Hello,

We build bench thermoshakers for biology labs, and our users want to keep four 50 mL conical tubes warm or cold while they shake. Please design an exchangeable heating and cooling block for this. We expect to build 600 a year.

The tubes are 29.3 mm across at the top and 27.6 mm above a 15 mm cone with a 4 mm tip. They are 115 mm long with the cap on, and the caps are 34.5 mm across. Caps should clear each other by at least 2 mm, and at least 25 mm of each capped tube must stand free for gloved fingers. With 150 mL of water in all, we need 25 to 37 °C within 15 minutes and 70 °C within 50; the top setting is 80 °C. In a 25 °C room the wells must hold 12 °C.

The block goes on our flat platform, which has M4 threads, 8 mm deep, at 119 by 106 mm. Users change blocks by hand, without tools. Our fan blows air at 2 m/s across the platform from side to side. A six-way plug, 24 mm wide with 3.96 mm pitch, comes in at the rear. It carries 12 V, one switched return for heating, one for cooling, and two lines for a 10 kΩ thermistor. The block may draw 45 W.

Please stay within 170 by 165 mm, 155 mm high with tubes in, and 1.1 kg empty. It runs at 1,000 rpm on a 2 mm orbit, and must take 100 N from a knock on its top edge or a hand leaning on it. Labs reach 40 °C. If control or fan fails, the block must switch itself off before the wells pass 110 °C, but it mustn't cut out in normal use. It gets small spills, and is wiped with 70% ethanol.

We are a small instrument maker. Moulds must open straight, without slides, and one person assembles each block with hand tools.

Regards

**Design reasoning**

**What the shaker and the tubes ask**

Water and tubes add about 0.2 kg to the block. On a 2 mm orbit at 1,000 rpm the acceleration is (105 rad/s)² × 0.001 m = 11 m/s², so a loaded block of 1.17 kg pulls sideways with 13 N. The 100 N knock is the larger load, and it acts at the top of a tall, narrow stack.

Heating 150 mL of water takes 628 J/K before any metal is warmed. With 45 W to spend, every gram of metal around the tubes costs time. The plug switches two returns and can't reverse a current, so heating and cooling need separate circuits.

**Four thin wells on a plate**

The obvious core is one aluminium block with four bores. At pitches of 38.5 and 44 mm, with the same 34 mm outside the bores, it measures 72.5 x 78 x 84.5 mm and weighs about 740 g. Four turned wells on a 12 mm plate weigh about 360 g. The solid block would bring the product to 1.35 kg, over the limit, and double the metal to be heated. I take the wells.

Each well has a 29.8 mm bore, which leaves 0.5 mm round the tube at the rim and 1.1 mm just above its cone, and a conical seat at the tube's own slope. The tube goes 82 mm deep and leaves 33 mm free. The narrow pitch leaves 38.5 − 34.5 = 4 mm between caps. If two tubes lean towards each other by their play in the wells, they lose about 1.5 mm of that and keep 2.5 mm. A pitch of 37.5 mm would keep only 1.5 mm, which misses the 2 mm, and would gain the jacket just 0.5 mm of thickness on each side.

The wall is 2.1 mm. At full heat 10 W enter each well, and its top lags its foot by about 10 × 0.066 / (2 × 167 × 0.00021) = 9 K. That is the price of low mass, and it fades as the power drops.

An M20 x 1 foot screws into a blind socket in the plate, and a shoulder carries the heat across. The plate's underside stays flat and closed under the wells.

**Heating and cooling on one face**

Four 20 x 20 mm Peltier modules sit under the plate, close to the wells' axes. In series they are 4 × 1.6 Ω and draw 1.9 A, or 22.5 W. A 40 W foil heater fills the cross between them and draws 3.3 A. The host must never run both together, as that would take 62.5 W.

One 40 x 40 mm module has the same area and fewer leads, but can't take the knock. A push of 100 N acts 87.5 mm above the modules. With six screws of 250 N the mean pressure is at most 1,500 / 1,600 = 0.94 MPa. On a single square, a diagonal knock changes the corner pressure by 1.2 MPa, so the corner lifts. On four spread modules it changes by 0.5 MPa, and they stay shut.

**Clamping across a temperature step**

The six M3 screws stand on both sides of each module. Two disc springs in series under each head keep the force up as the stack settles. A screw that touched the sink would carry heat back: six stainless screws with 13.5 mm free length pass about 1.4 W at 42 K, which the modules would have to pump out again. Polyamide sleeves keep screws and washers off the sink's metal and reduce this. The sleeves run on 2 mm into the plate and dowel it, so side load needn't slide the plate over pasted modules.

**A sink that is also the foot**

The sink is a 6063 extrusion, 132 x 126 mm, with a 4 mm base, 20 fins 9 mm high and a leg along each edge. Fins and legs stand on the platform, in line with the air. The legs matter because the mounting screws pass 9.5 mm outside the last fin, where the base would otherwise bend down.

Taller fins would run cooler. The height limit has room for 18 mm more, but that adds about 200 g and breaks the mass limit. It would also make the 3 mm gaps nine times as deep as wide, against three times now, which is a much harder die. The open channels beside the legs do let some air bypass the fins.

**Keeping room air off the cold core**

A core below 12 °C collects water wherever room air reaches it. A closed-cell mat surrounds the modules, a moulded foam jacket surrounds plate and wells, and a gasket grips each well under the cover. Leads leave through two slots in the mat, which are plugged with silicone. The wells are blind and hold a small leak.

**Shell, screws and plug**

The shell is two mouldings in flame-rated PC-ABS. In one piece it would need a mould about 95 mm deep; as housing and cover neither is deeper than 54 mm, and both pull straight. The cover's flange is bonded under the housing's rim.

The skirt ends 7 mm above the platform to let the air through. Four bought M4 x 29 thumb screws pass through deck and sink and reach 6 mm into the platform. Clamped through plastic bosses on a warm sink, they would relax, and a block that works loose at 1,000 rpm can throw hot tubes. So a steel sleeve stands on the sink inside each boss and ends 1 mm above the deck, and a steel shoulder under each plastic head bears on it. At 300 N mm, and with dry steel on steel, each screw pulls about 300 / (0.3 × 4) = 250 N. With friction of 0.15 the four hold 150 N, more than knock and shaking together. The shell is left to its own four screws: a knock of 100 N on the cover's top edge pulls two of them with about 100 × 88.5 / (2 × 114) = 39 N each, which is little for a 2.9 mm screw in PC-ABS.

The terminal is on a board over a bay in the sink. A wet cloth can reach it through the plug's opening, so the board is to get polyurethane varnish everywhere but on its pads and the terminal's contacts, and the pads get theirs after soldering. The varnish isn't in the model yet. The bay is 56 mm wide, which leaves 16 mm for a finger on each side of the plug.

**Two switches for two failures**

A bimetal switch in the plate opens the heater circuit at 95 °C. An empty core warms by 40 / 320 = 0.13 K/s, so a minute's delay adds 8 K. A second switch on the sink opens the modules' circuit at 85 ±3 °C if the fan stops.

**Making 600 a year**

Wells and polyamide sleeves are turned, the core plate is milled, and the sink is sawn from its extrusion, milled and drilled. Mat and gasket are cut on steel-rule dies, so they are flat outlines with wide webs. The jacket is blown in a closed mould. Modules, heater, switches, thermistor, steel sleeves and all screws are bought.

**Order of assembly**

1. Bed switch and thermistor in the plate, screw in the wells with a pin spanner, and bond the heater.
2. Press the polyamide sleeves into the sink; fit board, sink switch, mat and pasted modules, and link the modules in pairs.
3. Lower the core onto the sleeves, turn the stack over, and tighten the sprung screws from the middle outward to 0.15 N m.
4. Seal and solder the leads, and varnish their joints on the board; add jacket and gasket.
5. Bond the cover into the housing, lower the shell, and screw it on from below. Push the steel sleeves through the deck until they stand on the sink, with silicone round their sides only, and add the thumb screws.

**Check against the request**

- Grip: met, 33 mm free against 25 mm, though fingers reach each cap only from its outer sides.
- Caps: met against 2 mm, 4 mm with the tubes seated, and about 2.5 mm if two lean towards each other.
- Size: met, 152 x 149 mm within 170 x 165 mm, and 137 mm high with tubes, of 155 mm.
- Mass: met, 0.97 kg of 1.1 kg.
- Power: 40 W of 45 W, as long as the host never switches both circuits on together. That stays open until the buyer confirms it.
- Warm-up and the 80 °C setting: to be tested. I estimate 10 minutes to 37 °C and 40 to 70 °C.
- Wells at 12 °C in a 25 °C room: to be tested. I estimate 16 to 18 K below the room.
- Shaking: friction is ample by calculation, 150 N against 13 N; loosening is to be tested.
- Knock: the wells see 22 MPa at the thread relief, against a yield of about 240 MPa. The notch and the tightening add to this, so the wells' torque must be set and the sum completed. The modules stay shut. Corner pressure swings by 0.5 MPa for an instant, so the ceramic is to be tested.
- Hand leaning on the cover, or a knock on the cover's edge: to be tested. The hand pulls on the bond at about 0.13 MPa, with only foam behind it.
- Switching off below 110 °C: to be tested. 95 + 8 = 103 °C leaves 7 K for the plate switch's tolerance, which must still be specified.
- No needless cut-out: to be tested, and the tightest point. Cooling a full block from 80 °C in a 40 °C room may bring the sink to 81 °C, and its switch may open at 82. Before release this gap must grow, by a switch that opens later or by fins as much taller as the spare 0.13 kg allows.
- Hand mounting: four thumb screws and one plug need no tools. Fingers reach the plug through an opening only 16 mm high, so this is to be tested.
- Spills and wiping: closed wells and seals are provided, and the board is to be varnished; to be tested, also for stress cracks from ethanol at the shell's screws and bond.
- Volume and tooling: met. Neither shell mould needs slides, and assembly needs only hand tools.

One more point stays open. The steel sleeves and shoulders keep plastic out of the thumb screws' clamping, but they also bring the sink's heat up to the heads, so their temperature has to be tested with the sink at its hottest. If they are too hot to turn, they need larger plastic heads, or a warning to let the block cool first.

design.py (build123d, millimetres) builds the pieces and their assembly, and ends with product, the parts list, where each made piece names the folder of its shop programs.

FILE: design.py
"""Exchangeable heating and cooling block for four 50 mL conical tubes, for a bench thermoshaker."""

from math import cos, pi, radians, sin, tan

from build123d import *


UP = (Align.CENTER, Align.CENTER, Align.MIN)
DOWN = (Align.CENTER, Align.CENTER, Align.MAX)

# Tube and cap: tube 50
TUBE_D, TUBE_L, TUBE_WALL, TUBE_FOOT_D = 29.3, 115, 1.1, 27.6
TIP_D, CONE_H = 4, 15
CONE_SLOPE = (TUBE_FOOT_D - TIP_D) / 2 / CONE_H
NECK_D, NECK_PITCH, NECK_L = 31.5, 4, 6  # neck and cap have one thread diameter
MARK_ML, MARK_ANGLES = 2.5, (60, 52)
CAP_D, CAP_H, CAP_ROOF, CAP_RIBS, CAP_EDGE_R, CAP_BAND_H = 34.5, 12.5, 1.2, 52, 2, 1.2
MOUTH_H = TUBE_L - CAP_ROOF

# Well: tube 50 hole for blocks, with a seat at the slope of the tube's cone
WELL_PITCH = (38.5, 44)  # caps keep 2.5 mm even when two tubes lean together
WELL_D, BORE_D, WELL_DEPTH, LEAD_IN, RIM_BREAK = 34, 29.8, 82, 0.5, 0.3
TIP_H = 2.5  # from the well's foot to the tube's tip
WELL_L = TIP_H + WELL_DEPTH
POCKET_D, POCKET_POINT, WELL_FLOOR = 15, 140, 1.3  # drilled room round the tube's tip
SPIGOT_D, SPIGOT_PITCH, SPIGOT_L, RELIEF_D, RELIEF_W, NOSE_L = 20, 1, 9, 18.5, 2, 2  # M20 x 1; a plain nose leads it in
SPANNER_D, SPANNER_DEPTH, SPANNER_Z = 4, 3, 13  # two holes for a pin spanner

# Core plate and what it carries. Heating: 40 W take 150 mL from 25 to 70 C in 40 minutes.
# Cooling: four Peltier modules in series, 1.9 A at most, one under each well; in air of 2 m/s they hold it 16 to 18 K below the room.
PLATE, PLATE_R = (76, 72, 12), 4
SOCKET_DEPTH, SOCKET_THREAD = 9.5, 8  # blind, so that the underside is one flat face
PELTIER, PELTIER_PITCH, PELTIER_LEADS = (20, 20, 3.5), (40, WELL_PITCH[1]), 17
NEST_PLAY, HEATER_PLAY = 0.25, 1  # round the modules
HEATER, HEATER_TAB, HEATER_TAB_X = (58, 70, 0.5), (5, 9, 2), -21  # a cross between the modules
NOTCH_W, NOTCH_X, NOTCH_R = 12, 30, 3.5  # in each side: the leads go down here, inside the jacket
CUTOUT, CUTOUT_X = (20, 7, 3.6), -15
BED_W, BED_DEPTH = 8, 4
SENSOR_D, SENSOR_L, SENSOR_HOLE_D, SENSOR_DEPTH, SENSOR_PROUD = 3, 20, 3.1, 20, 1
# A screw on each side of each module, 250 N each: 0.85 MPa on the modules, which a knock of 100 N on a rim changes by 0.5 at most
STACK_X, STACK_SCREW_L = 33.5, 20
STACK = [(i * STACK_X, j * PELTIER_PITCH[1] / 2) for j in (-1, 1) for i in (-1, 0, 1)]
SLEEVE_D, SLEEVE_BORE, SLEEVE_FLANGE_D, SLEEVE_FLANGE_T, SLEEVE_LEAD = 6.1, 3.2, 9, 1.5, 0.4
DOWEL_L, DOWEL_HOLE_D, DOWEL_HOLE_DEPTH = 2, 6.2, 2.5  # the sleeves' ends locate the plate and take its side loads
WASHER_T, DISC_T, DISC_H = 0.8, 0.5, 0.6  # two disc springs in series, each 0.7 high when free
MAT_W, MAT_T, MAT_R, MAT_SLOT_W = 88, 5, 1, 5  # the plate squeezes it by 30%; silicone plugs the two slots for the leads

# Heat sink: it stands with its fins and two legs on the shaker's flat platform, whose fan blows through the fins
SINK_L, SINK_W, SINK_H, SINK_BASE = 132, 126, 13, 4
FINS, FIN_PITCH, FIN_T, FIN_R, LEG_T = 20, 4.5, 1.5, 0.5, 2
FIN_H = SINK_H - SINK_BASE
SLEEVE_L = SINK_BASE + PELTIER[2] + DOWEL_L
LAND_W, LAND_H = PELTIER_PITCH[1] - PELTIER[1] - 2 * NEST_PLAY, 0.5  # left between the faced seats: the modules' fourth stop
SINK_CUTOUT_AT, SINK_BED_DEPTH = (53, -28), 1
BAY_W, BAY_Y, BAY_R = 56, 45.5, 5  # the shaker's plug, 24 wide, with a finger on each side
SLEEVE_HOLE_D, HEAD_ROOM_D = 6, 10
FIX_PITCH, FIX_HOLE_D, SEAT_D, SEAT_DEPTH = (99, 111), 3.4, 6.8, 2  # housing screws

# Connection board, on spacers clear of the sink's face
BOARD, BOARD_R, SPACER_D, SPACER_L = (74, 18, 1.6), 2, 6, 2
BOARD_Y = BAY_Y + BOARD[1] / 2
BOARD_SCREW_X, BOARD_HOLE_D, BOARD_SCREW_L = 33, 3.2, 8
PAD_Y, PAD_PITCH = 47.5, 9
TERMINAL_Y = 54.5  # six-pin KK 396 header, facing the rear; the plug's two ribs straddle its ramp
DAB_AT = (52, 25)  # silicone that holds the leads on the sink

# Housing
SKIRT_GAP = 7  # cooling air leaves under the skirt
PLUG_NOTCH_H, PLUG_NOTCH_R = 9, 3  # as wide as the bay; it also marks the rear
SKIRT, SKIRT_R, SKIRT_DRAFT, DECK_EDGE_R = (152, 149, 15), 10, 6, 2.5
COLLAR_W, COLLAR_H, COLLAR_R, COLLAR_EDGE_R, COLLAR_ROOT_R = 104.5, 31, 8, 2, 1.5
OPENING_W, OPENING_R, OPENING_EDGE_R = 92.5, 4.5, 0.8
WALL, DRAFT, ROOT_R = 2.5, 1, 0.6
MOUNT_PITCH, MOUNT_HOLE_D, MOUNT_BOSS_D = (119, 106), 4.5, 9
BUSH_D, BUSH_HOLE_D, BUSH_L = 6, 6.1, 10  # steel sleeves from the sink to 1 mm above the deck: the knurled screws clamp no plastic
FIX_BOSS_D, PILOT_D, PILOT_DEPTH = 6.4, 2.3, 9

# Cover
COVER_W, COVER_H, COVER_R, COVER_EDGE_R, COVER_DRAFT = 88, 53.5, 4, 2, 1.5
COVER_WALL, COVER_TOP = 2.5, 3
COVER_HOLE_D = 35
FLANGE_W, FLANGE_R, FLANGE_EDGE_R = 98, 5, 0.6  # centres in the collar and is bonded under its rim
GASKET_T, GASKET_R, GASKET_HOLE_D = 4, 2, 32  # stuck under the cover's top; each well squeezes it 1 mm all round
JACKET_R, FOAM_SNUG, FOAM_SQUEEZE = 6, 0.5, 1  # the jacket is snug on the wells and in the cover, and presses into mat and gasket
GASKET_W, JACKET_HOLE_D = COVER_W - 2 * (COVER_WALL - FOAM_SNUG), WELL_D - 2 * FOAM_SNUG

# Knurled screw
KNOB_D, KNOB_H, KNOB_RIBS, KNOB_RIB_H, KNOB_BREAK = 13, 4, 48, 0.25, 0.4
KNOB_NECK_D, KNOB_NECK_H = (8.5, 11), 2.5
STUD_D, STUD_PITCH, STUD_L, STUD_HEAD_Z, SHOULDER_D = 4, 0.7, 29, 2, 6.5  # M4, with a steel shoulder through the knob's neck

# Heights in the product, from the tips of the knurled screws
PLATFORM_Z = STUD_L - BUSH_L - SINK_H  # the shaker's platform: the screws go this far into it
FIN_ROOT, SINK_TOP, SKIRT_Z = PLATFORM_Z + FIN_H, PLATFORM_Z + SINK_H, PLATFORM_Z + SKIRT_GAP
PLATE_Z = SINK_TOP + PELTIER[2]
PLATE_TOP = PLATE_Z + PLATE[2]
WELL_Z = PLATE_TOP - SPIGOT_L
TUBE_Z = WELL_Z + TIP_H
DECK_Z = SKIRT_Z + SKIRT[2]
KNOB_Z = SINK_TOP + BUSH_L
COVER_Z = DECK_Z + COLLAR_H - WALL - COVER_WALL
GASKET_Z = COVER_Z + COVER_H - COVER_TOP - GASKET_T
JACKET_Z = SINK_TOP + MAT_T - FOAM_SQUEEZE
JACKET_H = GASKET_Z + FOAM_SQUEEZE - JACKET_Z
BOARD_TOP = SINK_TOP + SPACER_L + BOARD[2]
WASHER_Z = FIN_ROOT - SLEEVE_FLANGE_T - WASHER_T


def corners(pitch):
    """Front left, front right, rear left, rear right."""
    return [(i * pitch[0] / 2, j * pitch[1] / 2) for j in (-1, 1) for i in (-1, 1)]


def seat_height(d):
    """Where the well's cone is d across, from the well's foot."""
    return TIP_H + (d - TIP_D) / 2 / CONE_SLOPE


def cover_width(z):
    """Over the cover's drafted walls, at the product's height z."""
    return COVER_W + 2 * (COVER_Z + COVER_H - z) * tan(radians(COVER_DRAFT))


def housing_form(inset=0):
    """Skirt and collar as one solid; with the wall as inset, the room inside them."""
    with BuildPart() as form:
        with BuildSketch():
            RectangleRounded(SKIRT[0] - 2 * inset, SKIRT[1] - 2 * inset, SKIRT_R - inset)
        extrude(amount=SKIRT[2] - inset, taper=SKIRT_DRAFT)
        fillet(edges().group_by(Axis.Z)[-1], max(DECK_EDGE_R - inset, ROOT_R))
        with BuildSketch(Plane.XY.offset(SKIRT[2] - inset)):
            RectangleRounded(COLLAR_W - 2 * inset, COLLAR_W - 2 * inset, COLLAR_R - inset)
        extrude(amount=COLLAR_H, taper=DRAFT)
        deck = faces().filter_by(Plane.XY).sort_by(Axis.Z)[1]
        fillet(deck.inner_wires()[0].edges(), COLLAR_ROOT_R + inset)
        fillet(edges().group_by(Axis.Z)[-1], max(COLLAR_EDGE_R - inset, ROOT_R))
    return form.part


def plug_notch():
    """The way through the skirt for the shaker's plug."""
    with BuildPart() as notch:
        with BuildSketch(Plane.XZ.offset(-SKIRT[1] / 2)):
            Trapezoid(BAY_W, PLUG_NOTCH_H, 90 - SKIRT_DRAFT, align=(Align.CENTER, Align.MIN))
            fillet(vertices().group_by(Axis.Y)[-1], PLUG_NOTCH_R)
        extrude(amount=2 * WALL)
    return notch.part


def make_housing():
    ceiling, seat = SKIRT[2] - WALL, SINK_H - SKIRT_GAP
    with BuildPart() as housing:
        add(housing_form())
        add(housing_form(WALL), mode=Mode.SUBTRACT)
        add(plug_notch(), mode=Mode.SUBTRACT)
        with BuildSketch(Plane.XY.offset(ceiling + COLLAR_H)):
            RectangleRounded(OPENING_W, OPENING_W, OPENING_R)
        extrude(amount=WALL, taper=-DRAFT, mode=Mode.SUBTRACT)
        fillet(faces().sort_by(Axis.Z)[-1].inner_wires()[0].edges(), OPENING_EDGE_R)
        # Bosses round the knurled screws' steel sleeves
        with BuildSketch(Plane.XY.offset(seat)):
            with Locations(corners(MOUNT_PITCH)):
                Circle(MOUNT_BOSS_D / 2)
        extrude(amount=ceiling - seat + 0.5, taper=-DRAFT)
        with Locations([(x, y, SKIRT[2]) for x, y in corners(MOUNT_PITCH)]):
            Hole(BUSH_HOLE_D / 2, SKIRT[2] - seat)
        # Screw bosses, which locate in the sink's seats
        with BuildSketch(Plane.XY.offset(seat - SEAT_DEPTH)):
            with Locations(corners(FIX_PITCH)):
                Circle(FIX_BOSS_D / 2)
        extrude(amount=ceiling - seat + SEAT_DEPTH + 0.5, taper=-DRAFT)
        with Locations([(x, y, seat - SEAT_DEPTH) for x, y in corners(FIX_PITCH)]):
            Cylinder(PILOT_D / 2, PILOT_DEPTH, align=UP, mode=Mode.SUBTRACT)
        roots = edges().filter_by(GeomType.CIRCLE).filter_by_position(Axis.Z, ceiling - 0.01, ceiling + 0.01)
        fillet(roots.filter_by(lambda edge: edge.is_closed), ROOT_R)
    return housing.part


def cover_form(inset=0):
    """The cover's box as a solid; with the wall as inset, the room inside it."""
    width = cover_width(COVER_Z)
    with BuildPart() as form:
        with BuildSketch():
            RectangleRounded(width - 2 * inset, width - 2 * inset, COVER_R + (width - COVER_W) / 2 - inset)
        extrude(amount=COVER_H - COVER_TOP if inset else COVER_H, taper=COVER_DRAFT)
        fillet(edges().group_by(Axis.Z)[-1], max(COVER_EDGE_R - inset, ROOT_R))
    return form.part


def make_cover():
    with BuildPart() as cover:
        add(cover_form())
        with BuildSketch():
            RectangleRounded(FLANGE_W, FLANGE_W, FLANGE_R)
        extrude(amount=COVER_WALL, taper=DRAFT)
        fillet(faces().filter_by(Plane.XY).sort_by(Axis.Z)[1].outer_wire().edges(), FLANGE_EDGE_R)
        fillet(faces().filter_by(Plane.XY).sort_by(Axis.Z)[1].inner_wires()[0].edges(), ROOT_R)
        add(cover_form(COVER_WALL), mode=Mode.SUBTRACT)
        with Locations([(x, y, COVER_H) for x, y in corners(WELL_PITCH)]):
            Hole(COVER_HOLE_D / 2, COVER_TOP + 1)
    return cover.part


def make_well():
    rim, bore, pocket, spigot, relief = WELL_D / 2, BORE_D / 2, POCKET_D / 2, SPIGOT_D / 2, RELIEF_D / 2
    with BuildPart() as well:
        with BuildSketch(Plane.XZ):
            Polygon((0, 0), (relief - RIM_BREAK, 0), (relief, RIM_BREAK), (relief, NOSE_L), (spigot, NOSE_L + spigot - relief),
                    (spigot, SPIGOT_L - RELIEF_W), (relief, SPIGOT_L - RELIEF_W), (relief, SPIGOT_L), (rim - RIM_BREAK, SPIGOT_L),
                    (rim, SPIGOT_L + RIM_BREAK), (rim, WELL_L - RIM_BREAK), (rim - RIM_BREAK, WELL_L),
                    (bore + LEAD_IN, WELL_L), (bore, WELL_L - LEAD_IN), (bore, seat_height(BORE_D)),
                    (pocket, seat_height(POCKET_D)), (pocket, WELL_FLOOR + pocket / tan(radians(POCKET_POINT / 2))),
                    (0, WELL_FLOOR), align=None)
        revolve(axis=Axis.Z)
        with Locations([Location((0, side * rim, SPANNER_Z), (90, 0, 0)) for side in (-1, 1)]):
            Hole(SPANNER_D / 2, SPANNER_DEPTH)
    return well.part


def make_core_plate():
    with BuildPart() as plate:
        with BuildSketch():
            RectangleRounded(*PLATE[:2], PLATE_R)
            with PolarLocations(NOTCH_X, 2):
                RectangleRounded(2 * NOTCH_W, NOTCH_W, NOTCH_R, align=(Align.MIN, Align.CENTER), mode=Mode.SUBTRACT)
            with Locations(STACK):
                Circle(3 / 2, mode=Mode.SUBTRACT)  # M3
        extrude(amount=PLATE[2])
        with Locations([(x, y, PLATE[2]) for x, y in corners(WELL_PITCH)]):
            CounterBoreHole((SPIGOT_D - SPIGOT_PITCH) / 2, SPIGOT_D / 2, SOCKET_THREAD, SOCKET_DEPTH)
        with Locations(STACK):
            Hole(DOWEL_HOLE_D / 2, DOWEL_HOLE_DEPTH)
        # Bed of the cut-out, open to the left notch
        with BuildSketch(Plane.XY.offset(PLATE[2])):
            SlotOverall(PLATE[0] / 2, BED_W, align=(Align.MAX, Align.CENTER))
        extrude(amount=-BED_DEPTH, mode=Mode.SUBTRACT)
        with Locations(Location((NOTCH_X, 0, PLATE[2] / 2), (0, 90, 0))):
            Hole(SENSOR_HOLE_D / 2, SENSOR_DEPTH)
    return plate.part


def sink_section():
    """The extrusion: a base with fins under its middle and a leg under each edge."""
    edge, top = SINK_W / 2, SINK_H + LAND_H
    points = [(edge - LEG_T, FIN_H), (edge - LEG_T, 0), (edge, 0), (edge, top), (-edge, top), (-edge, 0), (LEG_T - edge, 0), (LEG_T - edge, FIN_H)]
    for i in range(FINS):
        y = (i - (FINS - 1) / 2) * FIN_PITCH - FIN_T / 2
        points += [(y, FIN_H), (y, 0), (y + FIN_T, 0), (y + FIN_T, FIN_H)]
    with BuildSketch() as section:
        Polygon(*points, align=None)
        fillet(vertices().filter_by_position(Axis.Y, 0, FIN_H), FIN_R)
    return section.sketch


def make_heat_sink():
    with BuildPart() as sink:
        with BuildSketch(Plane.YZ):
            add(sink_section())
        extrude(amount=SINK_L / 2, both=True)
        with BuildSketch(Plane.XY.offset(SINK_H)):
            Rectangle(SINK_L, SINK_W)
            Rectangle(SINK_L, LAND_W, mode=Mode.SUBTRACT)
        extrude(amount=LAND_H, mode=Mode.SUBTRACT)
        with BuildSketch(Plane.XY.offset(SINK_H)):
            with Locations(SINK_CUTOUT_AT):
                SlotCenterToCenter(CUTOUT[0], BED_W, rotation=90)
        extrude(amount=-SINK_BED_DEPTH, mode=Mode.SUBTRACT)
        with BuildSketch():
            with Locations((0, BAY_Y)):
                RectangleRounded(BAY_W, SINK_W, BAY_R, align=(Align.CENTER, Align.MIN))
            with Locations(corners(MOUNT_PITCH)):
                Circle(MOUNT_HOLE_D / 2)
            with Locations((-BOARD_SCREW_X, BOARD_Y), (BOARD_SCREW_X, BOARD_Y)):
                Circle(3 / 2)  # M3
        extrude(amount=SINK_H, mode=Mode.SUBTRACT)
        with Locations([(x, y, SINK_H) for x, y in corners(FIX_PITCH)]):
            CounterBoreHole(FIX_HOLE_D / 2, SEAT_D / 2, SEAT_DEPTH, SINK_H)
        with Locations([Location((x, y, 0), (180, 0, 0)) for x, y in STACK]):
            CounterBoreHole(SLEEVE_HOLE_D / 2, HEAD_ROOM_D / 2, FIN_H, SINK_H)
    return sink.part


def make_sleeve():
    with BuildPart() as sleeve:
        Cylinder(SLEEVE_FLANGE_D / 2, SLEEVE_FLANGE_T, align=DOWN)
        Cylinder(SLEEVE_D / 2, SLEEVE_L, align=UP)
        chamfer(edges().sort_by(Axis.Z)[-1], SLEEVE_LEAD)
        Hole(SLEEVE_BORE / 2)
    return sleeve.part


def mat_outline():
    """On each side a window that nests two modules and their outer sleeves, and narrows to the slot for the leads."""
    edge, row, slot, sleeve = MAT_W / 2, PELTIER_PITCH[1] / 2, MAT_SLOT_W / 2, SLEEVE_HOLE_D / 2
    nest = PELTIER[0] / 2 + NEST_PLAY
    inner, outer = PELTIER_PITCH[0] / 2 - nest, PELTIER_PITCH[0] / 2 + nest
    quarter = [(inner, row + nest), (outer, row + nest), (outer, row + sleeve), (STACK_X + sleeve, row + sleeve), (STACK_X + sleeve, row - sleeve),
               (outer, row - sleeve), (outer, row - nest), (PLATE[0] / 2, slot), (edge, slot), (edge, edge)]
    half = [(x, -y) for x, y in reversed(quarter)] + quarter
    return half + [(-x, -y) for x, y in half]


def make_mat():
    with BuildPart() as mat:
        with BuildSketch():
            Polygon(*mat_outline(), align=None)
            fillet(vertices(), MAT_R)
            with Locations([at for at in STACK if at[0] == 0]):
                Circle(SLEEVE_HOLE_D / 2, mode=Mode.SUBTRACT)
        extrude(amount=MAT_T)
    return mat.part


def make_gasket():
    with BuildPart() as gasket:
        with BuildSketch():
            RectangleRounded(GASKET_W, GASKET_W, GASKET_R)
            with Locations(corners(WELL_PITCH)):
                Circle(GASKET_HOLE_D / 2, mode=Mode.SUBTRACT)
        extrude(amount=GASKET_T)
    return gasket.part


def jacket_form():
    """The jacket as a solid: it fills the cover under the gasket, and goes on down to the mat."""
    width = cover_width(JACKET_Z) - 2 * (COVER_WALL - FOAM_SNUG)
    with BuildPart() as form:
        with BuildSketch():
            RectangleRounded(width, width, JACKET_R)
        extrude(amount=JACKET_H, taper=COVER_DRAFT)
    return form.part


def make_jacket():
    with BuildPart() as jacket:
        add(jacket_form())
        # Room for the core plate, closed all round
        with BuildSketch():
            RectangleRounded(PLATE[0] + 1, PLATE[1] + 1, PLATE_R)
        extrude(amount=PLATE_TOP - JACKET_Z, taper=DRAFT, mode=Mode.SUBTRACT)
        with Locations([(x, y, JACKET_H) for x, y in corners(WELL_PITCH)]):
            Hole(JACKET_HOLE_D / 2, JACKET_H)
    return jacket.part


def make_board():
    with BuildPart() as board:
        with BuildSketch():
            RectangleRounded(*BOARD[:2], BOARD_R)
            with GridLocations(2 * BOARD_SCREW_X, 0, 2, 1):
                Circle(BOARD_HOLE_D / 2, mode=Mode.SUBTRACT)
        extrude(amount=BOARD[2])
    return board.part


def make_stud():
    with BuildPart() as stud:
        with BuildSketch():
            RegularPolygon(7 / 2, 6, major_radius=False)
        extrude(amount=2.8)
        Cylinder(STUD_D / 2, STUD_HEAD_Z + STUD_L, align=DOWN)
        Cylinder(SHOULDER_D / 2, STUD_HEAD_Z, align=DOWN)
    return stud.part


def make_knob():
    radii = [KNOB_D / 2, KNOB_D / 2 - KNOB_RIB_H] * KNOB_RIBS
    with BuildPart() as knob:
        with BuildSketch(Plane.XY.offset(KNOB_NECK_H)):
            Polygon(*[(r * cos(i * pi / KNOB_RIBS), r * sin(i * pi / KNOB_RIBS)) for i, r in enumerate(radii)], align=None)
        extrude(amount=KNOB_H, taper=DRAFT)
        with Locations((0, 0, KNOB_NECK_H)):  # the top edge, broken at 45 degrees
            Cone(KNOB_D / 2 + KNOB_H - KNOB_BREAK, KNOB_D / 2 - KNOB_BREAK, KNOB_H, align=UP, mode=Mode.INTERSECT)
        Cone(KNOB_NECK_D[0] / 2, KNOB_NECK_D[1] / 2, KNOB_NECK_H, align=UP)
        with Locations((0, 0, STUD_HEAD_Z)):
            add(make_stud(), mode=Mode.SUBTRACT)
    return knob.part


def make_peltier():
    with BuildPart() as module:
        Box(*PELTIER, align=UP)
    return module.part


def make_heater():
    arm, band = (pitch - side - 2 * HEATER_PLAY for pitch, side in zip(PELTIER_PITCH, PELTIER))
    with BuildPart() as heater:
        with BuildSketch():
            Rectangle(HEATER[0], band)
            Rectangle(arm, HEATER[1])
            with Locations(STACK):
                Circle(SLEEVE_D / 2 + HEATER_PLAY, mode=Mode.SUBTRACT)
        extrude(amount=-HEATER[2])
        with Locations((HEATER_TAB_X, 0)):
            Box(*HEATER_TAB, align=DOWN)
    return heater.part


def make_cutout():
    with BuildPart() as cutout:
        Box(*CUTOUT, align=UP)
        fillet(edges().filter_by(Axis.X), 1)
    return cutout.part


def make_sensor():
    with BuildPart() as sensor:
        Cylinder(SENSOR_D / 2, SENSOR_L, align=UP)
    return sensor.part


def make_screw(d, length, head_d, head_h, head_r, key, cross=False):
    with BuildPart() as screw:
        Cylinder(head_d / 2, head_h, align=UP)
        fillet(edges().sort_by(Axis.Z)[-1], head_r)
        Cylinder(d / 2, length, align=DOWN)
        with BuildSketch(Plane.XY.offset(head_h)):
            if cross:
                Rectangle(key, key / 4)
                Rectangle(key / 4, key)
            else:
                RegularPolygon(key / 2, 6, major_radius=False)
        extrude(amount=-head_h / 2, mode=Mode.SUBTRACT)
    return screw.part


def make_ring(d, height, bore=SLEEVE_BORE):
    """A washer or spacer, for M3 unless another bore is given."""
    with BuildPart() as ring:
        Cylinder(d / 2, height, align=UP)
        Hole(bore / 2)
    return ring.part


def make_disc_spring():
    with BuildPart() as disc:
        with BuildSketch(Plane.XZ):
            Polygon((4, 0), (4, DISC_T), (SLEEVE_BORE / 2, DISC_H), (SLEEVE_BORE / 2, DISC_H - DISC_T), align=None)
        revolve(axis=Axis.Z)
    return disc.part


def make_tube():
    tip, foot, top, neck_z = TIP_D / 2, TUBE_FOOT_D / 2, TUBE_D / 2, MOUTH_H - NECK_L
    inner, taper = foot - TUBE_WALL, (top - foot) / (neck_z - CONE_H)
    cone_mm3 = pi / 3 * (CONE_H - TUBE_WALL) * (inner**2 + inner * tip + tip**2)
    with BuildPart() as tube:
        with BuildSketch(Plane.XZ):
            Polygon((0, 0), (tip, 0), (foot, CONE_H), (top, neck_z), (NECK_D / 2, neck_z), (NECK_D / 2, MOUTH_H),
                    (top - TUBE_WALL, MOUTH_H), (top - TUBE_WALL, neck_z), (inner, CONE_H), (tip - 0.5, TUBE_WALL),
                    (0, TUBE_WALL), align=None)
        revolve(axis=Axis.Z)
        # Graduations from 5 to 50 mL, from the inside volume
        for i in range(2, 21):
            r = (inner**3 + 3 * taper * (1000 * MARK_ML * i - cone_mm3) / pi) ** (1 / 3)
            with BuildSketch(Plane.XZ):
                with Locations((r + TUBE_WALL, CONE_H + (r - inner) / taper)):
                    Rectangle(0.4, 0.35)
            revolve(axis=Axis.Z, revolution_arc=MARK_ANGLES[i % 2], mode=Mode.SUBTRACT)
    return tube.part


def make_cap():
    with BuildPart() as cap:
        Cylinder(CAP_D / 2, CAP_H, align=DOWN)
        fillet(edges().sort_by(Axis.Z)[-1], CAP_EDGE_R)
        with BuildSketch():  # flutes between the grip ribs
            with PolarLocations(CAP_D / 2 + 0.2, CAP_RIBS):
                Circle(0.65)
        extrude(amount=CAP_BAND_H - CAP_H, mode=Mode.SUBTRACT)
        Cylinder(0.8, 0.15, align=DOWN, mode=Mode.SUBTRACT)  # gate mark
        with Locations((0, 0, -CAP_ROOF)):
            Cylinder(NECK_D / 2, CAP_H, align=DOWN, mode=Mode.SUBTRACT)
    return cap.part


if __name__ == "__main__":
    OVER = (180, 0, 0)
    TO_FRONT = (0, 0, -118)
    SENSOR_AT = (NOTCH_X + SENSOR_PROUD - SENSOR_L, 0, PLATE_Z + PLATE[2] / 2)
    CUTOUT_Z, SINK_CUTOUT_Z = PLATE_TOP - BED_DEPTH, SINK_TOP - SINK_BED_DEPTH
    well, sleeve, knob, stud, tube, cap = make_well(), make_sleeve(), make_knob(), make_stud(), make_tube(), make_cap()
    peltier, cutout, disc = make_peltier(), make_cutout(), make_disc_spring()
    washer, spacer = make_ring(SLEEVE_FLANGE_D, WASHER_T), make_ring(SPACER_D, SPACER_L)
    bush = make_ring(BUSH_D, BUSH_L, MOUNT_HOLE_D)
    stack_screw = make_screw(3, STACK_SCREW_L, 5.5, 3, 0.3, 2.5)
    board_screw = make_screw(3, BOARD_SCREW_L, 5.7, 1.65, 1.4, 2)
    housing_screw = make_screw(2.9, 9.5, 5.5, 2.4, 1, 3, cross=True)
    wells, mounts, fixings = corners(WELL_PITCH), corners(MOUNT_PITCH), corners(FIX_PITCH)
    washers = [(x, y, WASHER_Z) for x, y in STACK] + [(x, y, FIN_ROOT - WASHER_T) for x, y in fixings]
    discs = [Location((x, y, WASHER_Z - DISC_H), turn) for turn in ((0, 0, 0), OVER) for x, y in STACK]

    assembly = Compound(children=[
        Location((0, 0, PLATFORM_Z)) * make_heat_sink(),  # Heat sink-1
        Location((0, 0, SINK_TOP)) * make_mat(),  # Insulating mat-1
        *[Location((x, y, SINK_TOP)) * peltier for x, y in corners(PELTIER_PITCH)],  # Peltier module
        Location((0, 0, PLATE_Z)) * make_core_plate(),  # Core plate-1
        Location((0, 0, PLATE_Z)) * make_heater(),  # Heater-1
        Location((CUTOUT_X, 0, CUTOUT_Z)) * cutout,  # Thermal cut-out-1
        Location((*SINK_CUTOUT_AT, SINK_CUTOUT_Z), (0, 0, 90)) * cutout,  # Sink cut-out-1
        Location(SENSOR_AT, (0, 90, 0)) * make_sensor(),  # Temperature sensor-1
        *[Location((x, y, WELL_Z)) * well for x, y in wells],  # Well
        *[Location((x, y, FIN_ROOT)) * sleeve for x, y in STACK],  # Sleeve
        *[Location(at) * washer for at in washers],  # Washer
        *[place * disc for place in discs],  # Disc spring
        *[Location((x, y, WASHER_Z - 2 * DISC_H), OVER) * stack_screw for x, y in STACK],  # Stack screw
        *[Location((x, BOARD_Y, SINK_TOP)) * spacer for x in (-BOARD_SCREW_X, BOARD_SCREW_X)],  # Board spacer
        Location((0, BOARD_Y, BOARD_TOP), OVER) * make_board(),  # Board-1
        *[Location((x, BOARD_Y, BOARD_TOP)) * board_screw for x in (-BOARD_SCREW_X, BOARD_SCREW_X)],  # Board screw
        Location((0, 0, JACKET_Z)) * make_jacket(),  # Foam jacket-1
        Location((0, 0, SKIRT_Z)) * make_housing(),  # Housing-1
        Location((0, 0, COVER_Z)) * make_cover(),  # Cover-1
        Location((0, 0, GASKET_Z)) * make_gasket(),  # Well gasket-1
        *[Location((x, y, FIN_ROOT - WASHER_T), OVER) * housing_screw for x, y in fixings],  # Housing screw
        *[Location((x, y, SINK_TOP)) * bush for x, y in mounts],  # Boss sleeve
        *[Location((x, y, KNOB_Z)) * knob for x, y in mounts],  # Knurled knob
        *[Location((x, y, KNOB_Z + STUD_HEAD_Z)) * stud for x, y in mounts],  # Mounting screw
        *[Location((x, y, TUBE_Z), TO_FRONT) * tube for x, y in wells],  # Tube
        *[Location((x, y, TUBE_Z + TUBE_L)) * cap for x, y in wells],  # Cap
    ])

    FOUR, SIX = range(1, 5), range(1, 7)
    Z, BELOW, REAR, RIGHT, LEFT = [0, 0, 1], [0, 0, -1], [0, 1, 0], [1, 0, 0], [-1, 0, 0]
    SCREW_TURN = round(360 * PLATFORM_Z / STUD_PITCH, -1)
    CAP_TURN = 360 * NECK_L / NECK_PITCH
    TUBE_LIFT = WELL_DEPTH + 3
    THUMB_SCREW = f"knurled thumb screw M{STUD_D} x {STUD_L}, black polyamide head {KNOB_D}, stainless shoulder {SHOULDER_D}"
    knob_grip = [mounts[1][0] + KNOB_D / 2, mounts[1][1], KNOB_Z + KNOB_NECK_H + KNOB_H / 2]
    cap_grip = [wells[1][0] + CAP_D / 2, wells[1][1], TUBE_Z + TUBE_L - CAP_H / 2]

    def each(name, numbers=FOUR):
        return [f"{name}-{n}" for n in numbers]

    def thread(male, d, pitch, start, end, x=0, y=0):
        return {"male": male, "d": d, "pitch": pitch, "from": [x, y, start], "to": [x, y, end]}

    def leads(unit, at, out, pitch):
        """Where a unit's two leads leave it."""
        return {"on": unit, "by": "lead", "at": at, "out": out, "row": [out[1], -out[0], 0], "pitch": pitch}

    def module_lead(n, outer):
        """The modules' leads point to the land; the outer ones go to the board, the inner ones link each pair."""
        i, j = corners((2, 2))[n - 1]
        at = [i * (PELTIER_PITCH[0] + (PELTIER_LEADS if outer else -PELTIER_LEADS)) / 2, j * (PELTIER_PITCH[1] - PELTIER[1]) / 2, SINK_TOP + PELTIER[2] / 2]
        return {"on": f"Peltier module-{n}", "by": "lead", "at": at, "out": [0, -j, 0]}

    def link(name, front, rear):
        """The lead between the modules of a pair, bowed away from the mat."""
        ends = {"front": module_lead(front, False), "rear": module_lead(rear, False)}
        x, _, z = ends["front"]["at"]
        return {"name": name, "after": "Peltier module-4", "ends": ends, "runs": [["front", 25, [1.25 * x, 0, z], "rear"]],
                "wires": [[name, "front.1", "rear.1", "AWG22 PTFE black", 1.9]]}

    def loom(name, side, ends, runs, pads, wires):
        """One side's leads: out through the silicone in the mat's slot, round the jacket on the warm sink, and in a loop over their pads."""
        low, (x, y) = SINK_TOP + LAND_H + 1.7, DAB_AT
        holds = {"fork": {"at": [side * (BOARD[0] / 2 - 1), PAD_Y, BOARD_TOP + 3], "along": [-2 * side, 0, 1]},
                 "dab": {"by": "glue", "on": "Heat sink-1", "at": [side * x, y, low], "along": REAR},
                 "seal": {"by": "glue", "on": "Heat sink-1", "at": [side * (PLATE[0] + MAT_W) / 4, 0, low], "along": RIGHT}}
        loops = [[ref, length, "fork"] for ref, length in pads.items()]
        trunk = ["fork", 36, [side * (x - 2), PAD_Y, low], "dab", 33, "seal"]
        return {"name": name, "after": "Stack screw-6", "holds": holds, "wires": wires,
                "ends": {**{ref: {"board": "Board-1", "ref": ref, "out": Z, "fitted_in_place": True} for ref in pads}, **ends},
                "runs": [*loops, trunk, ["seal", 20, "front"], ["seal", 20, "rear"], *runs]}

    product = {
        "name": "Heating and cooling block for four 50 mL conical tubes",
        "yearly": 600,
        "part_of": "bench thermoshaker",
        "stands": False, "mounted": ["Heat sink-1"],  # screwed down on the shaker's platform
        "pieces": {
            "Housing": {"folder": "housing", "material": "PC-ABS V0", "finish": "#d6d7db plastic"},
            "Cover": {"folder": "cover", "material": "PC-ABS V0", "finish": "#6f9be0 plastic"},
            "Well": {"folder": "well", "material": "aluminium 6061-T6", "finish": "black anodised",
                     "threads": [thread(True, SPIGOT_D, SPIGOT_PITCH, NOSE_L, SPIGOT_L - RELIEF_W)]},
            "Core plate": {"folder": "core_plate", "material": "aluminium 6061-T6", "finish": "aluminium",
                           "threads": [thread(False, SPIGOT_D, SPIGOT_PITCH, PLATE[2], PLATE[2] - SOCKET_THREAD, x, y) for x, y in wells]},
            "Heat sink": {"folder": "heat_sink", "material": "aluminium 6063-T6", "finish": "aluminium"},
            "Sleeve": {"folder": "sleeve", "material": "PA6 cast", "finish": "white plastic"},
            # Mat, gasket and jacket are closed-cell EPDM sponge, which takes up no water
            "Insulating mat": {"folder": "mat", "material": "foam", "finish": "black foam"},
            "Well gasket": {"folder": "gasket", "material": "foam", "finish": "black foam"},
            "Foam jacket": {"folder": "jacket", "material": "foam", "finish": "black foam"},
            "Board": {"folder": "board", "material": "FR4", "finish": "green"},
            "Knurled knob": {"bought": THUMB_SCREW, "material": "PA6-GF30", "finish": "black plastic", "grams": 0.8},
            "Mounting screw": {"bought": THUMB_SCREW, "material": "stainless steel 304", "finish": "stainless steel", "grams": 3.6, "hosted": True,
                               "threads": [thread(True, STUD_D, STUD_PITCH, -STUD_HEAD_Z, -STUD_HEAD_Z - STUD_L)]},
            "Stack screw": {"bought": f"ISO4762 M3x{STACK_SCREW_L}", "finish": "stainless steel"},
            "Board screw": {"bought": f"ISO7380 M3x{BOARD_SCREW_L}", "finish": "stainless steel"},
            "Board spacer": {"bought": "round spacer M3 x 2, bore 3.2, outside 6, nylon", "material": "PA6", "finish": "white plastic", "grams": 0.05},
            "Boss sleeve": {"bought": f"round spacer M4 x {BUSH_L}, bore {MOUNT_HOLE_D}, outside {BUSH_D}, stainless steel",
                            "material": "stainless steel 304", "finish": "stainless steel", "grams": 1},
            "Housing screw": {"bought": "TAPPING 2.9x9.5", "finish": "stainless steel"},
            "Washer": {"bought": "large washer ISO7093 M3, 9 x 0.8", "material": "stainless steel 304", "finish": "stainless steel", "grams": 0.35},
            "Disc spring": {"bought": "disc spring 8 x 3.2 x 0.5, 330 N", "material": "stainless spring steel 301",
                            "finish": "stainless steel", "grams": 0.17, "flexible": True},
            "Peltier module": {"bought": "Peltier module 20 x 20 x 3.5, lapped to +-0.02, edge sealed, 49 couples, 1.6 ohm, run at 3 V 5.6 W",
                               "material": "alumina", "finish": "white ceramic", "grams": 6},
            "Heater": {"bought": "etched foil heater 12 V 40 W, 58 x 70, aluminium-backed, self-adhesive", "material": "polyimide",
                       "finish": "amber plastic", "grams": 2},
            "Thermal cut-out": {"bought": "bimetal thermal cut-out 20 x 7 x 3.6, insulated case, opens at 95 C, 5 A",
                                "material": "PBT-GF30", "finish": "white plastic", "grams": 2},
            "Sink cut-out": {"bought": "bimetal thermal cut-out 20 x 7 x 3.6, insulated case, opens at 85 C +-3, 5 A",  # in series with the modules
                             "material": "PBT-GF30", "finish": "white plastic", "grams": 2},
            "Temperature sensor": {"bought": "NTC thermistor probe 10 k, 3 x 20", "material": "stainless steel 304", "finish": "stainless steel", "grams": 1},
            "Tube": {"bought": "conical centrifuge tube 50 mL", "material": "PP medical", "finish": "clear", "grams": 10, "prop": True,
                     "threads": [thread(True, NECK_D, NECK_PITCH, MOUTH_H, MOUTH_H - NECK_L)]},
            "Cap": {"bought": "screw cap for conical centrifuge tube 50 mL", "material": "PP medical", "finish": "#ff8a1e plastic", "grams": 3, "prop": True,
                    "threads": [thread(False, NECK_D, NECK_PITCH, -CAP_ROOF - NECK_L, -CAP_ROOF)]},
        },
        "bodies": {
            "block": ["Heat sink-1"],
            **{f"screw {n}": [f"Knurled knob-{n}", f"Mounting screw-{n}"] for n in FOUR},
            **{f"tube {n}": [f"Tube-{n}"] for n in FOUR},
            **{f"cap {n}": [f"Cap-{n}"] for n in FOUR},
        },
        "joins": [
            ["Cover-1", "Housing-1", "glue"],
            ["Well gasket-1", "Cover-1", "glue"],
            # Heater, mat and gasket are self-adhesive; cut-outs and sensor are bedded in heat-conducting silicone
            *[[unit, "Core plate-1", "glue"] for unit in ("Heater-1", "Thermal cut-out-1", "Temperature sensor-1")],
            *[[unit, "Heat sink-1", "glue"] for unit in ("Insulating mat-1", "Sink cut-out-1")],
            ["Foam jacket-1", "Insulating mat-1", "glue"],  # a vapour-tight seam
            *[[copy, "Heat sink-1", "press"] for copy in each("Sleeve", SIX)],
            *[[copy, "Housing-1", "glue"] for copy in each("Boss sleeve")],  # silicone, too soft to take the clamping off the sink
        ],
        "joints": [
            # The knurled screws turn in the shaker's threads, and only pass through the block
            *[{"name": f"screw {n}", "type": "screw", "on": "block", "moves": f"screw {n}", "at": [x, y, PLATFORM_Z], "axis": Z,
               "pitch": STUD_PITCH, "range": [0, SCREW_TURN], "hosted": True, "comes_out": True} for n, (x, y) in zip(FOUR, mounts)],
            *[{"name": f"tube {n}", "type": "slide", "on": "block", "moves": f"tube {n}", "at": [x, y, TUBE_Z], "axis": Z,
               "range": [0, TUBE_LIFT], "loose": True} for n, (x, y) in zip(FOUR, wells)],
            *[{"name": f"cap {n}", "type": "screw", "on": f"tube {n}", "moves": f"cap {n}", "at": [x, y, TUBE_Z + MOUTH_H], "axis": Z,
               "pitch": NECK_PITCH, "range": [0, CAP_TURN], "comes_out": True} for n, (x, y) in zip(FOUR, wells)],
        ],
        "stops": [
            *[{"joint": f"screw {n}", "at": 0, "between": [f"Mounting screw-{n}", f"Boss sleeve-{n}"]} for n in FOUR],
            *[{"joint": f"tube {n}", "at": 0, "between": [f"Tube-{n}", f"Well-{n}"]} for n in FOUR],
            *[{"joint": f"cap {n}", "at": 0, "between": [f"Cap-{n}", f"Tube-{n}"]} for n in FOUR],
        ],
        "order": [
            {"group": "core", "steps": [
                {"put": ["Core plate-1"]},
                {"put": ["Thermal cut-out-1"], "from": Z, "travel": 10},
                {"put": ["Temperature sensor-1"], "from": RIGHT, "travel": 35},
                {"put": each("Well"), "from": Z, "travel": 15},  # by pin spanner; locker on the thread, paste on the shoulder
                {"put": ["Heater-1"], "from": BELOW, "travel": 10}]},
            {"put": ["Heat sink-1"]},
            {"put": each("Sleeve", SIX), "from": BELOW, "travel": 25},
            *[{"put": copies, "from": Z, "travel": 20} for copies in (
                each("Board spacer", (1, 2)), ["Board-1"], each("Board screw", (1, 2)),  # thread locker
                ["Sink cut-out-1"], ["Insulating mat-1"], each("Peltier module"),  # thermal paste on both faces
                ["@core"])],
            # Turned over, the stack stands on the wells' rims
            *[{"put": copies, "from": BELOW, "travel": 25} for copies in (
                each("Washer", SIX), each("Disc spring", SIX), each("Disc spring", range(7, 13)),
                each("Stack screw", SIX))],  # thread locker; from the middle outward, to 0.15 N m by torque screwdriver
            {"put": ["Foam jacket-1"], "from": Z, "travel": 95},
            {"put": ["Well gasket-1"], "from": Z, "travel": 15},  # eased over each rim by hand
            {"group": "shell", "steps": [{"put": ["Housing-1"]}, {"put": ["Cover-1"], "from": BELOW, "travel": 100}]},
            {"put": ["@shell"], "from": Z, "travel": 100},
            {"put": each("Washer", range(7, 11)), "from": BELOW, "travel": 20},
            {"put": each("Housing screw"), "from": BELOW, "travel": 20},
            {"put": each("Boss sleeve"), "from": Z, "travel": 15},  # down to the sink
            *[{"put": [f"Knurled knob-{n}", f"Mounting screw-{n}"], "from": Z, "travel": 35} for n in FOUR],
            {"put": each("Tube"), "from": Z, "travel": TUBE_LIFT},
            {"put": each("Cap"), "from": Z, "travel": 15},
        ],
        "harnesses": [
            link("LEFT_PAIR", 1, 3),
            link("RIGHT_PAIR", 2, 4),
            loom("Left leads", -1,
                 {"front": module_lead(1, True), "rear": module_lead(3, True),
                  "heater": leads("Heater-1", [HEATER_TAB_X - HEATER_TAB[0] / 2, 0, PLATE_Z - 1.3], LEFT, 4.6),
                  "cut-out": leads("Thermal cut-out-1", [CUTOUT_X - CUTOUT[0] / 2, 0, CUTOUT_Z + CUTOUT[2] / 2], LEFT, 3)},
                 [["seal", 18, "heater"], ["seal", 22, "cut-out"]], {"J2": 22, "J4": 33, "J3": 44},
                 [["HEAT-", "heater.1", "J2.1", "AWG22 PTFE white", 3.3], ["HEAT_LINK", "heater.2", "J2.2", "AWG22 PTFE white", 3.3],
                  ["HEAT_LINK", "cut-out.1", "J4.1", "AWG22 PTFE yellow", 3.3], ["+12V", "cut-out.2", "J4.2", "AWG22 PTFE yellow", 3.3],
                  ["COOL-", "rear.1", "J3.1", "AWG22 PTFE black", 1.9], ["COOL_LINK", "front.1", "J3.2", "AWG22 PTFE red", 1.9]]),
            loom("Right leads", 1,
                 {"front": module_lead(2, True), "rear": module_lead(4, True),
                  "sensor": leads("Temperature sensor-1", [SENSOR_AT[0] + SENSOR_L, *SENSOR_AT[1:]], RIGHT, 1),
                  "cut-out": leads("Sink cut-out-1", [SINK_CUTOUT_AT[0], SINK_CUTOUT_AT[1] + CUTOUT[0] / 2, SINK_CUTOUT_Z + CUTOUT[2] / 2], REAR, 3)},
                 [["seal", 14, "sensor"], ["dab", 44, "cut-out"]], {"J6": 22, "J7": 33, "J5": 44},
                 [["COOL_LINK", "front.1", "J5.1", "AWG22 PTFE black", 1.9], ["COOL_FEED", "rear.1", "J5.2", "AWG22 PTFE red", 1.9],
                  ["COOL_FEED", "cut-out.1", "J7.1", "AWG22 PTFE yellow", 1.9], ["+12V", "cut-out.2", "J7.2", "AWG22 PTFE yellow", 1.9],
                  ["NTC1", "sensor.1", "J6.1", "AWG28 PTFE blue", 0.001], ["NTC2", "sensor.2", "J6.2", "AWG28 PTFE blue", 0.001]]),
        ],
        "spec": {
            "size": [*SKIRT[:2], WELL_Z + WELL_L], "grams": 970,
            "volts": 12, "watts": 40, "hot": {"Heater-1": 100}, "rpm": 1000,
            "range_c": [4, 80],  # the setting range; it cools to 15 K below the room
            "loads": [{"on": "Well-2", "newtons": 100, "way": REAR, "at": [*wells[1], WELL_Z + WELL_L]},  # a knock on a rim
                      {"on": "Cover-1", "newtons": 100, "way": BELOW, "at": [0, 0, COVER_Z + COVER_H]}],  # a hand leaning on it
            "mates": [["Well-1", "tube 50 hole"]],
            "wetted": each("Tube") + each("Cap"), "meets": ["water", "ethanol"],
            "acts": [
                {"act": "lift", "mate": "bench", "grip": "Housing-1", "at": [COLLAR_W / 2, 0, DECK_Z + COLLAR_H / 2],
                 "curve": [[0, 0], [1, 9.5], [100, 9.5]], "source": "worked"},
                {"act": "plug on", "mate": "KK 396 plug of the shaker", "hold": "Housing-1", "by": ["six contacts and the lock ramp of the terminal"],
                 "curve": [[0, 0], [2, 18], [5, 30], [6.5, 20], [7, 40]], "source": "usual for the terminal"},
                {"act": "knurled screw tighten", "joint": "screw 2", "from": SCREW_TURN, "to": 0, "grip": "Knurled knob-2", "at": knob_grip,
                 "hold": "Housing-1", "by": [["Mounting screw-2", "Boss sleeve-2"], "thread in the shaker's platform"],
                 "curve": [[SCREW_TURN, 5], [45, 8], [20, 120], [0, 300]], "source": "usual for knurled screws"},
                {"act": "screw cap close", "joint": "cap 2", "from": CAP_TURN, "to": 0, "grip": "Cap-2", "at": cap_grip, "hold": "Tube-2",
                 "by": [["Cap-2", "Tube-2"]], "curve": [[CAP_TURN, 10], [60, 30], [20, 250], [0, 550]], "source": "usual for 50 mL tubes"},
                {"act": "tube into hole", "joint": "tube 2", "from": TUBE_LIFT, "to": 0, "grip": "Cap-2", "at": cap_grip, "hold": "Housing-1",
                 "by": [["Tube-2", "Well-2"]], "curve": [[TUBE_LIFT, -0.13], [0, -0.13]], "source": "worked"},
                {"act": "tube from hole", "joint": "tube 2", "from": 0, "to": TUBE_LIFT, "grip": "Cap-2", "at": cap_grip, "hold": "Housing-1",
                 "by": [["Tube-2", "Well-2"]], "curve": [[0, 0.15], [TUBE_LIFT, 0.13]], "source": "worked"},
                {"act": "screw cap open", "joint": "cap 2", "from": 0, "to": CAP_TURN, "grip": "Cap-2", "at": cap_grip, "hold": "Tube-2",
                 "by": [["Cap-2", "Tube-2"]], "curve": [[0, 280], [20, 130], [60, 30], [CAP_TURN, 10]], "source": "usual for 50 mL tubes"},
                {"act": "knurled screw undo", "joint": "screw 2", "from": 0, "to": SCREW_TURN, "grip": "Knurled knob-2", "at": knob_grip,
                 "hold": "Housing-1", "by": [["Mounting screw-2", "Boss sleeve-2"], "thread in the shaker's platform"],
                 "curve": [[0, 220], [20, 80], [45, 8], [SCREW_TURN, 5]], "source": "usual for knurled screws"},
                {"act": "plug off", "mate": "KK 396 plug of the shaker", "hold": "Housing-1", "by": ["six contacts and the lock ramp of the terminal"],
                 "curve": [[0, 0], [0.5, 30], [2, 16], [7, 0]], "source": "usual for the terminal"},
            ],
        },
        "show": [
            {"move": {f"tube {n}": TUBE_LIFT for n in FOUR}, "seconds": 1.2},
            {"move": {f"screw {n}": SCREW_TURN for n in FOUR}, "seconds": 1.2},
            {"move": {f"screw {n}": 0 for n in FOUR}, "seconds": 1.2},
            {"move": {"tube 2": 0, "tube 3": 0}, "seconds": 1.2},
            {"move": {"tube 1": 0, "tube 4": 0}, "seconds": 1.2},
        ],
    }
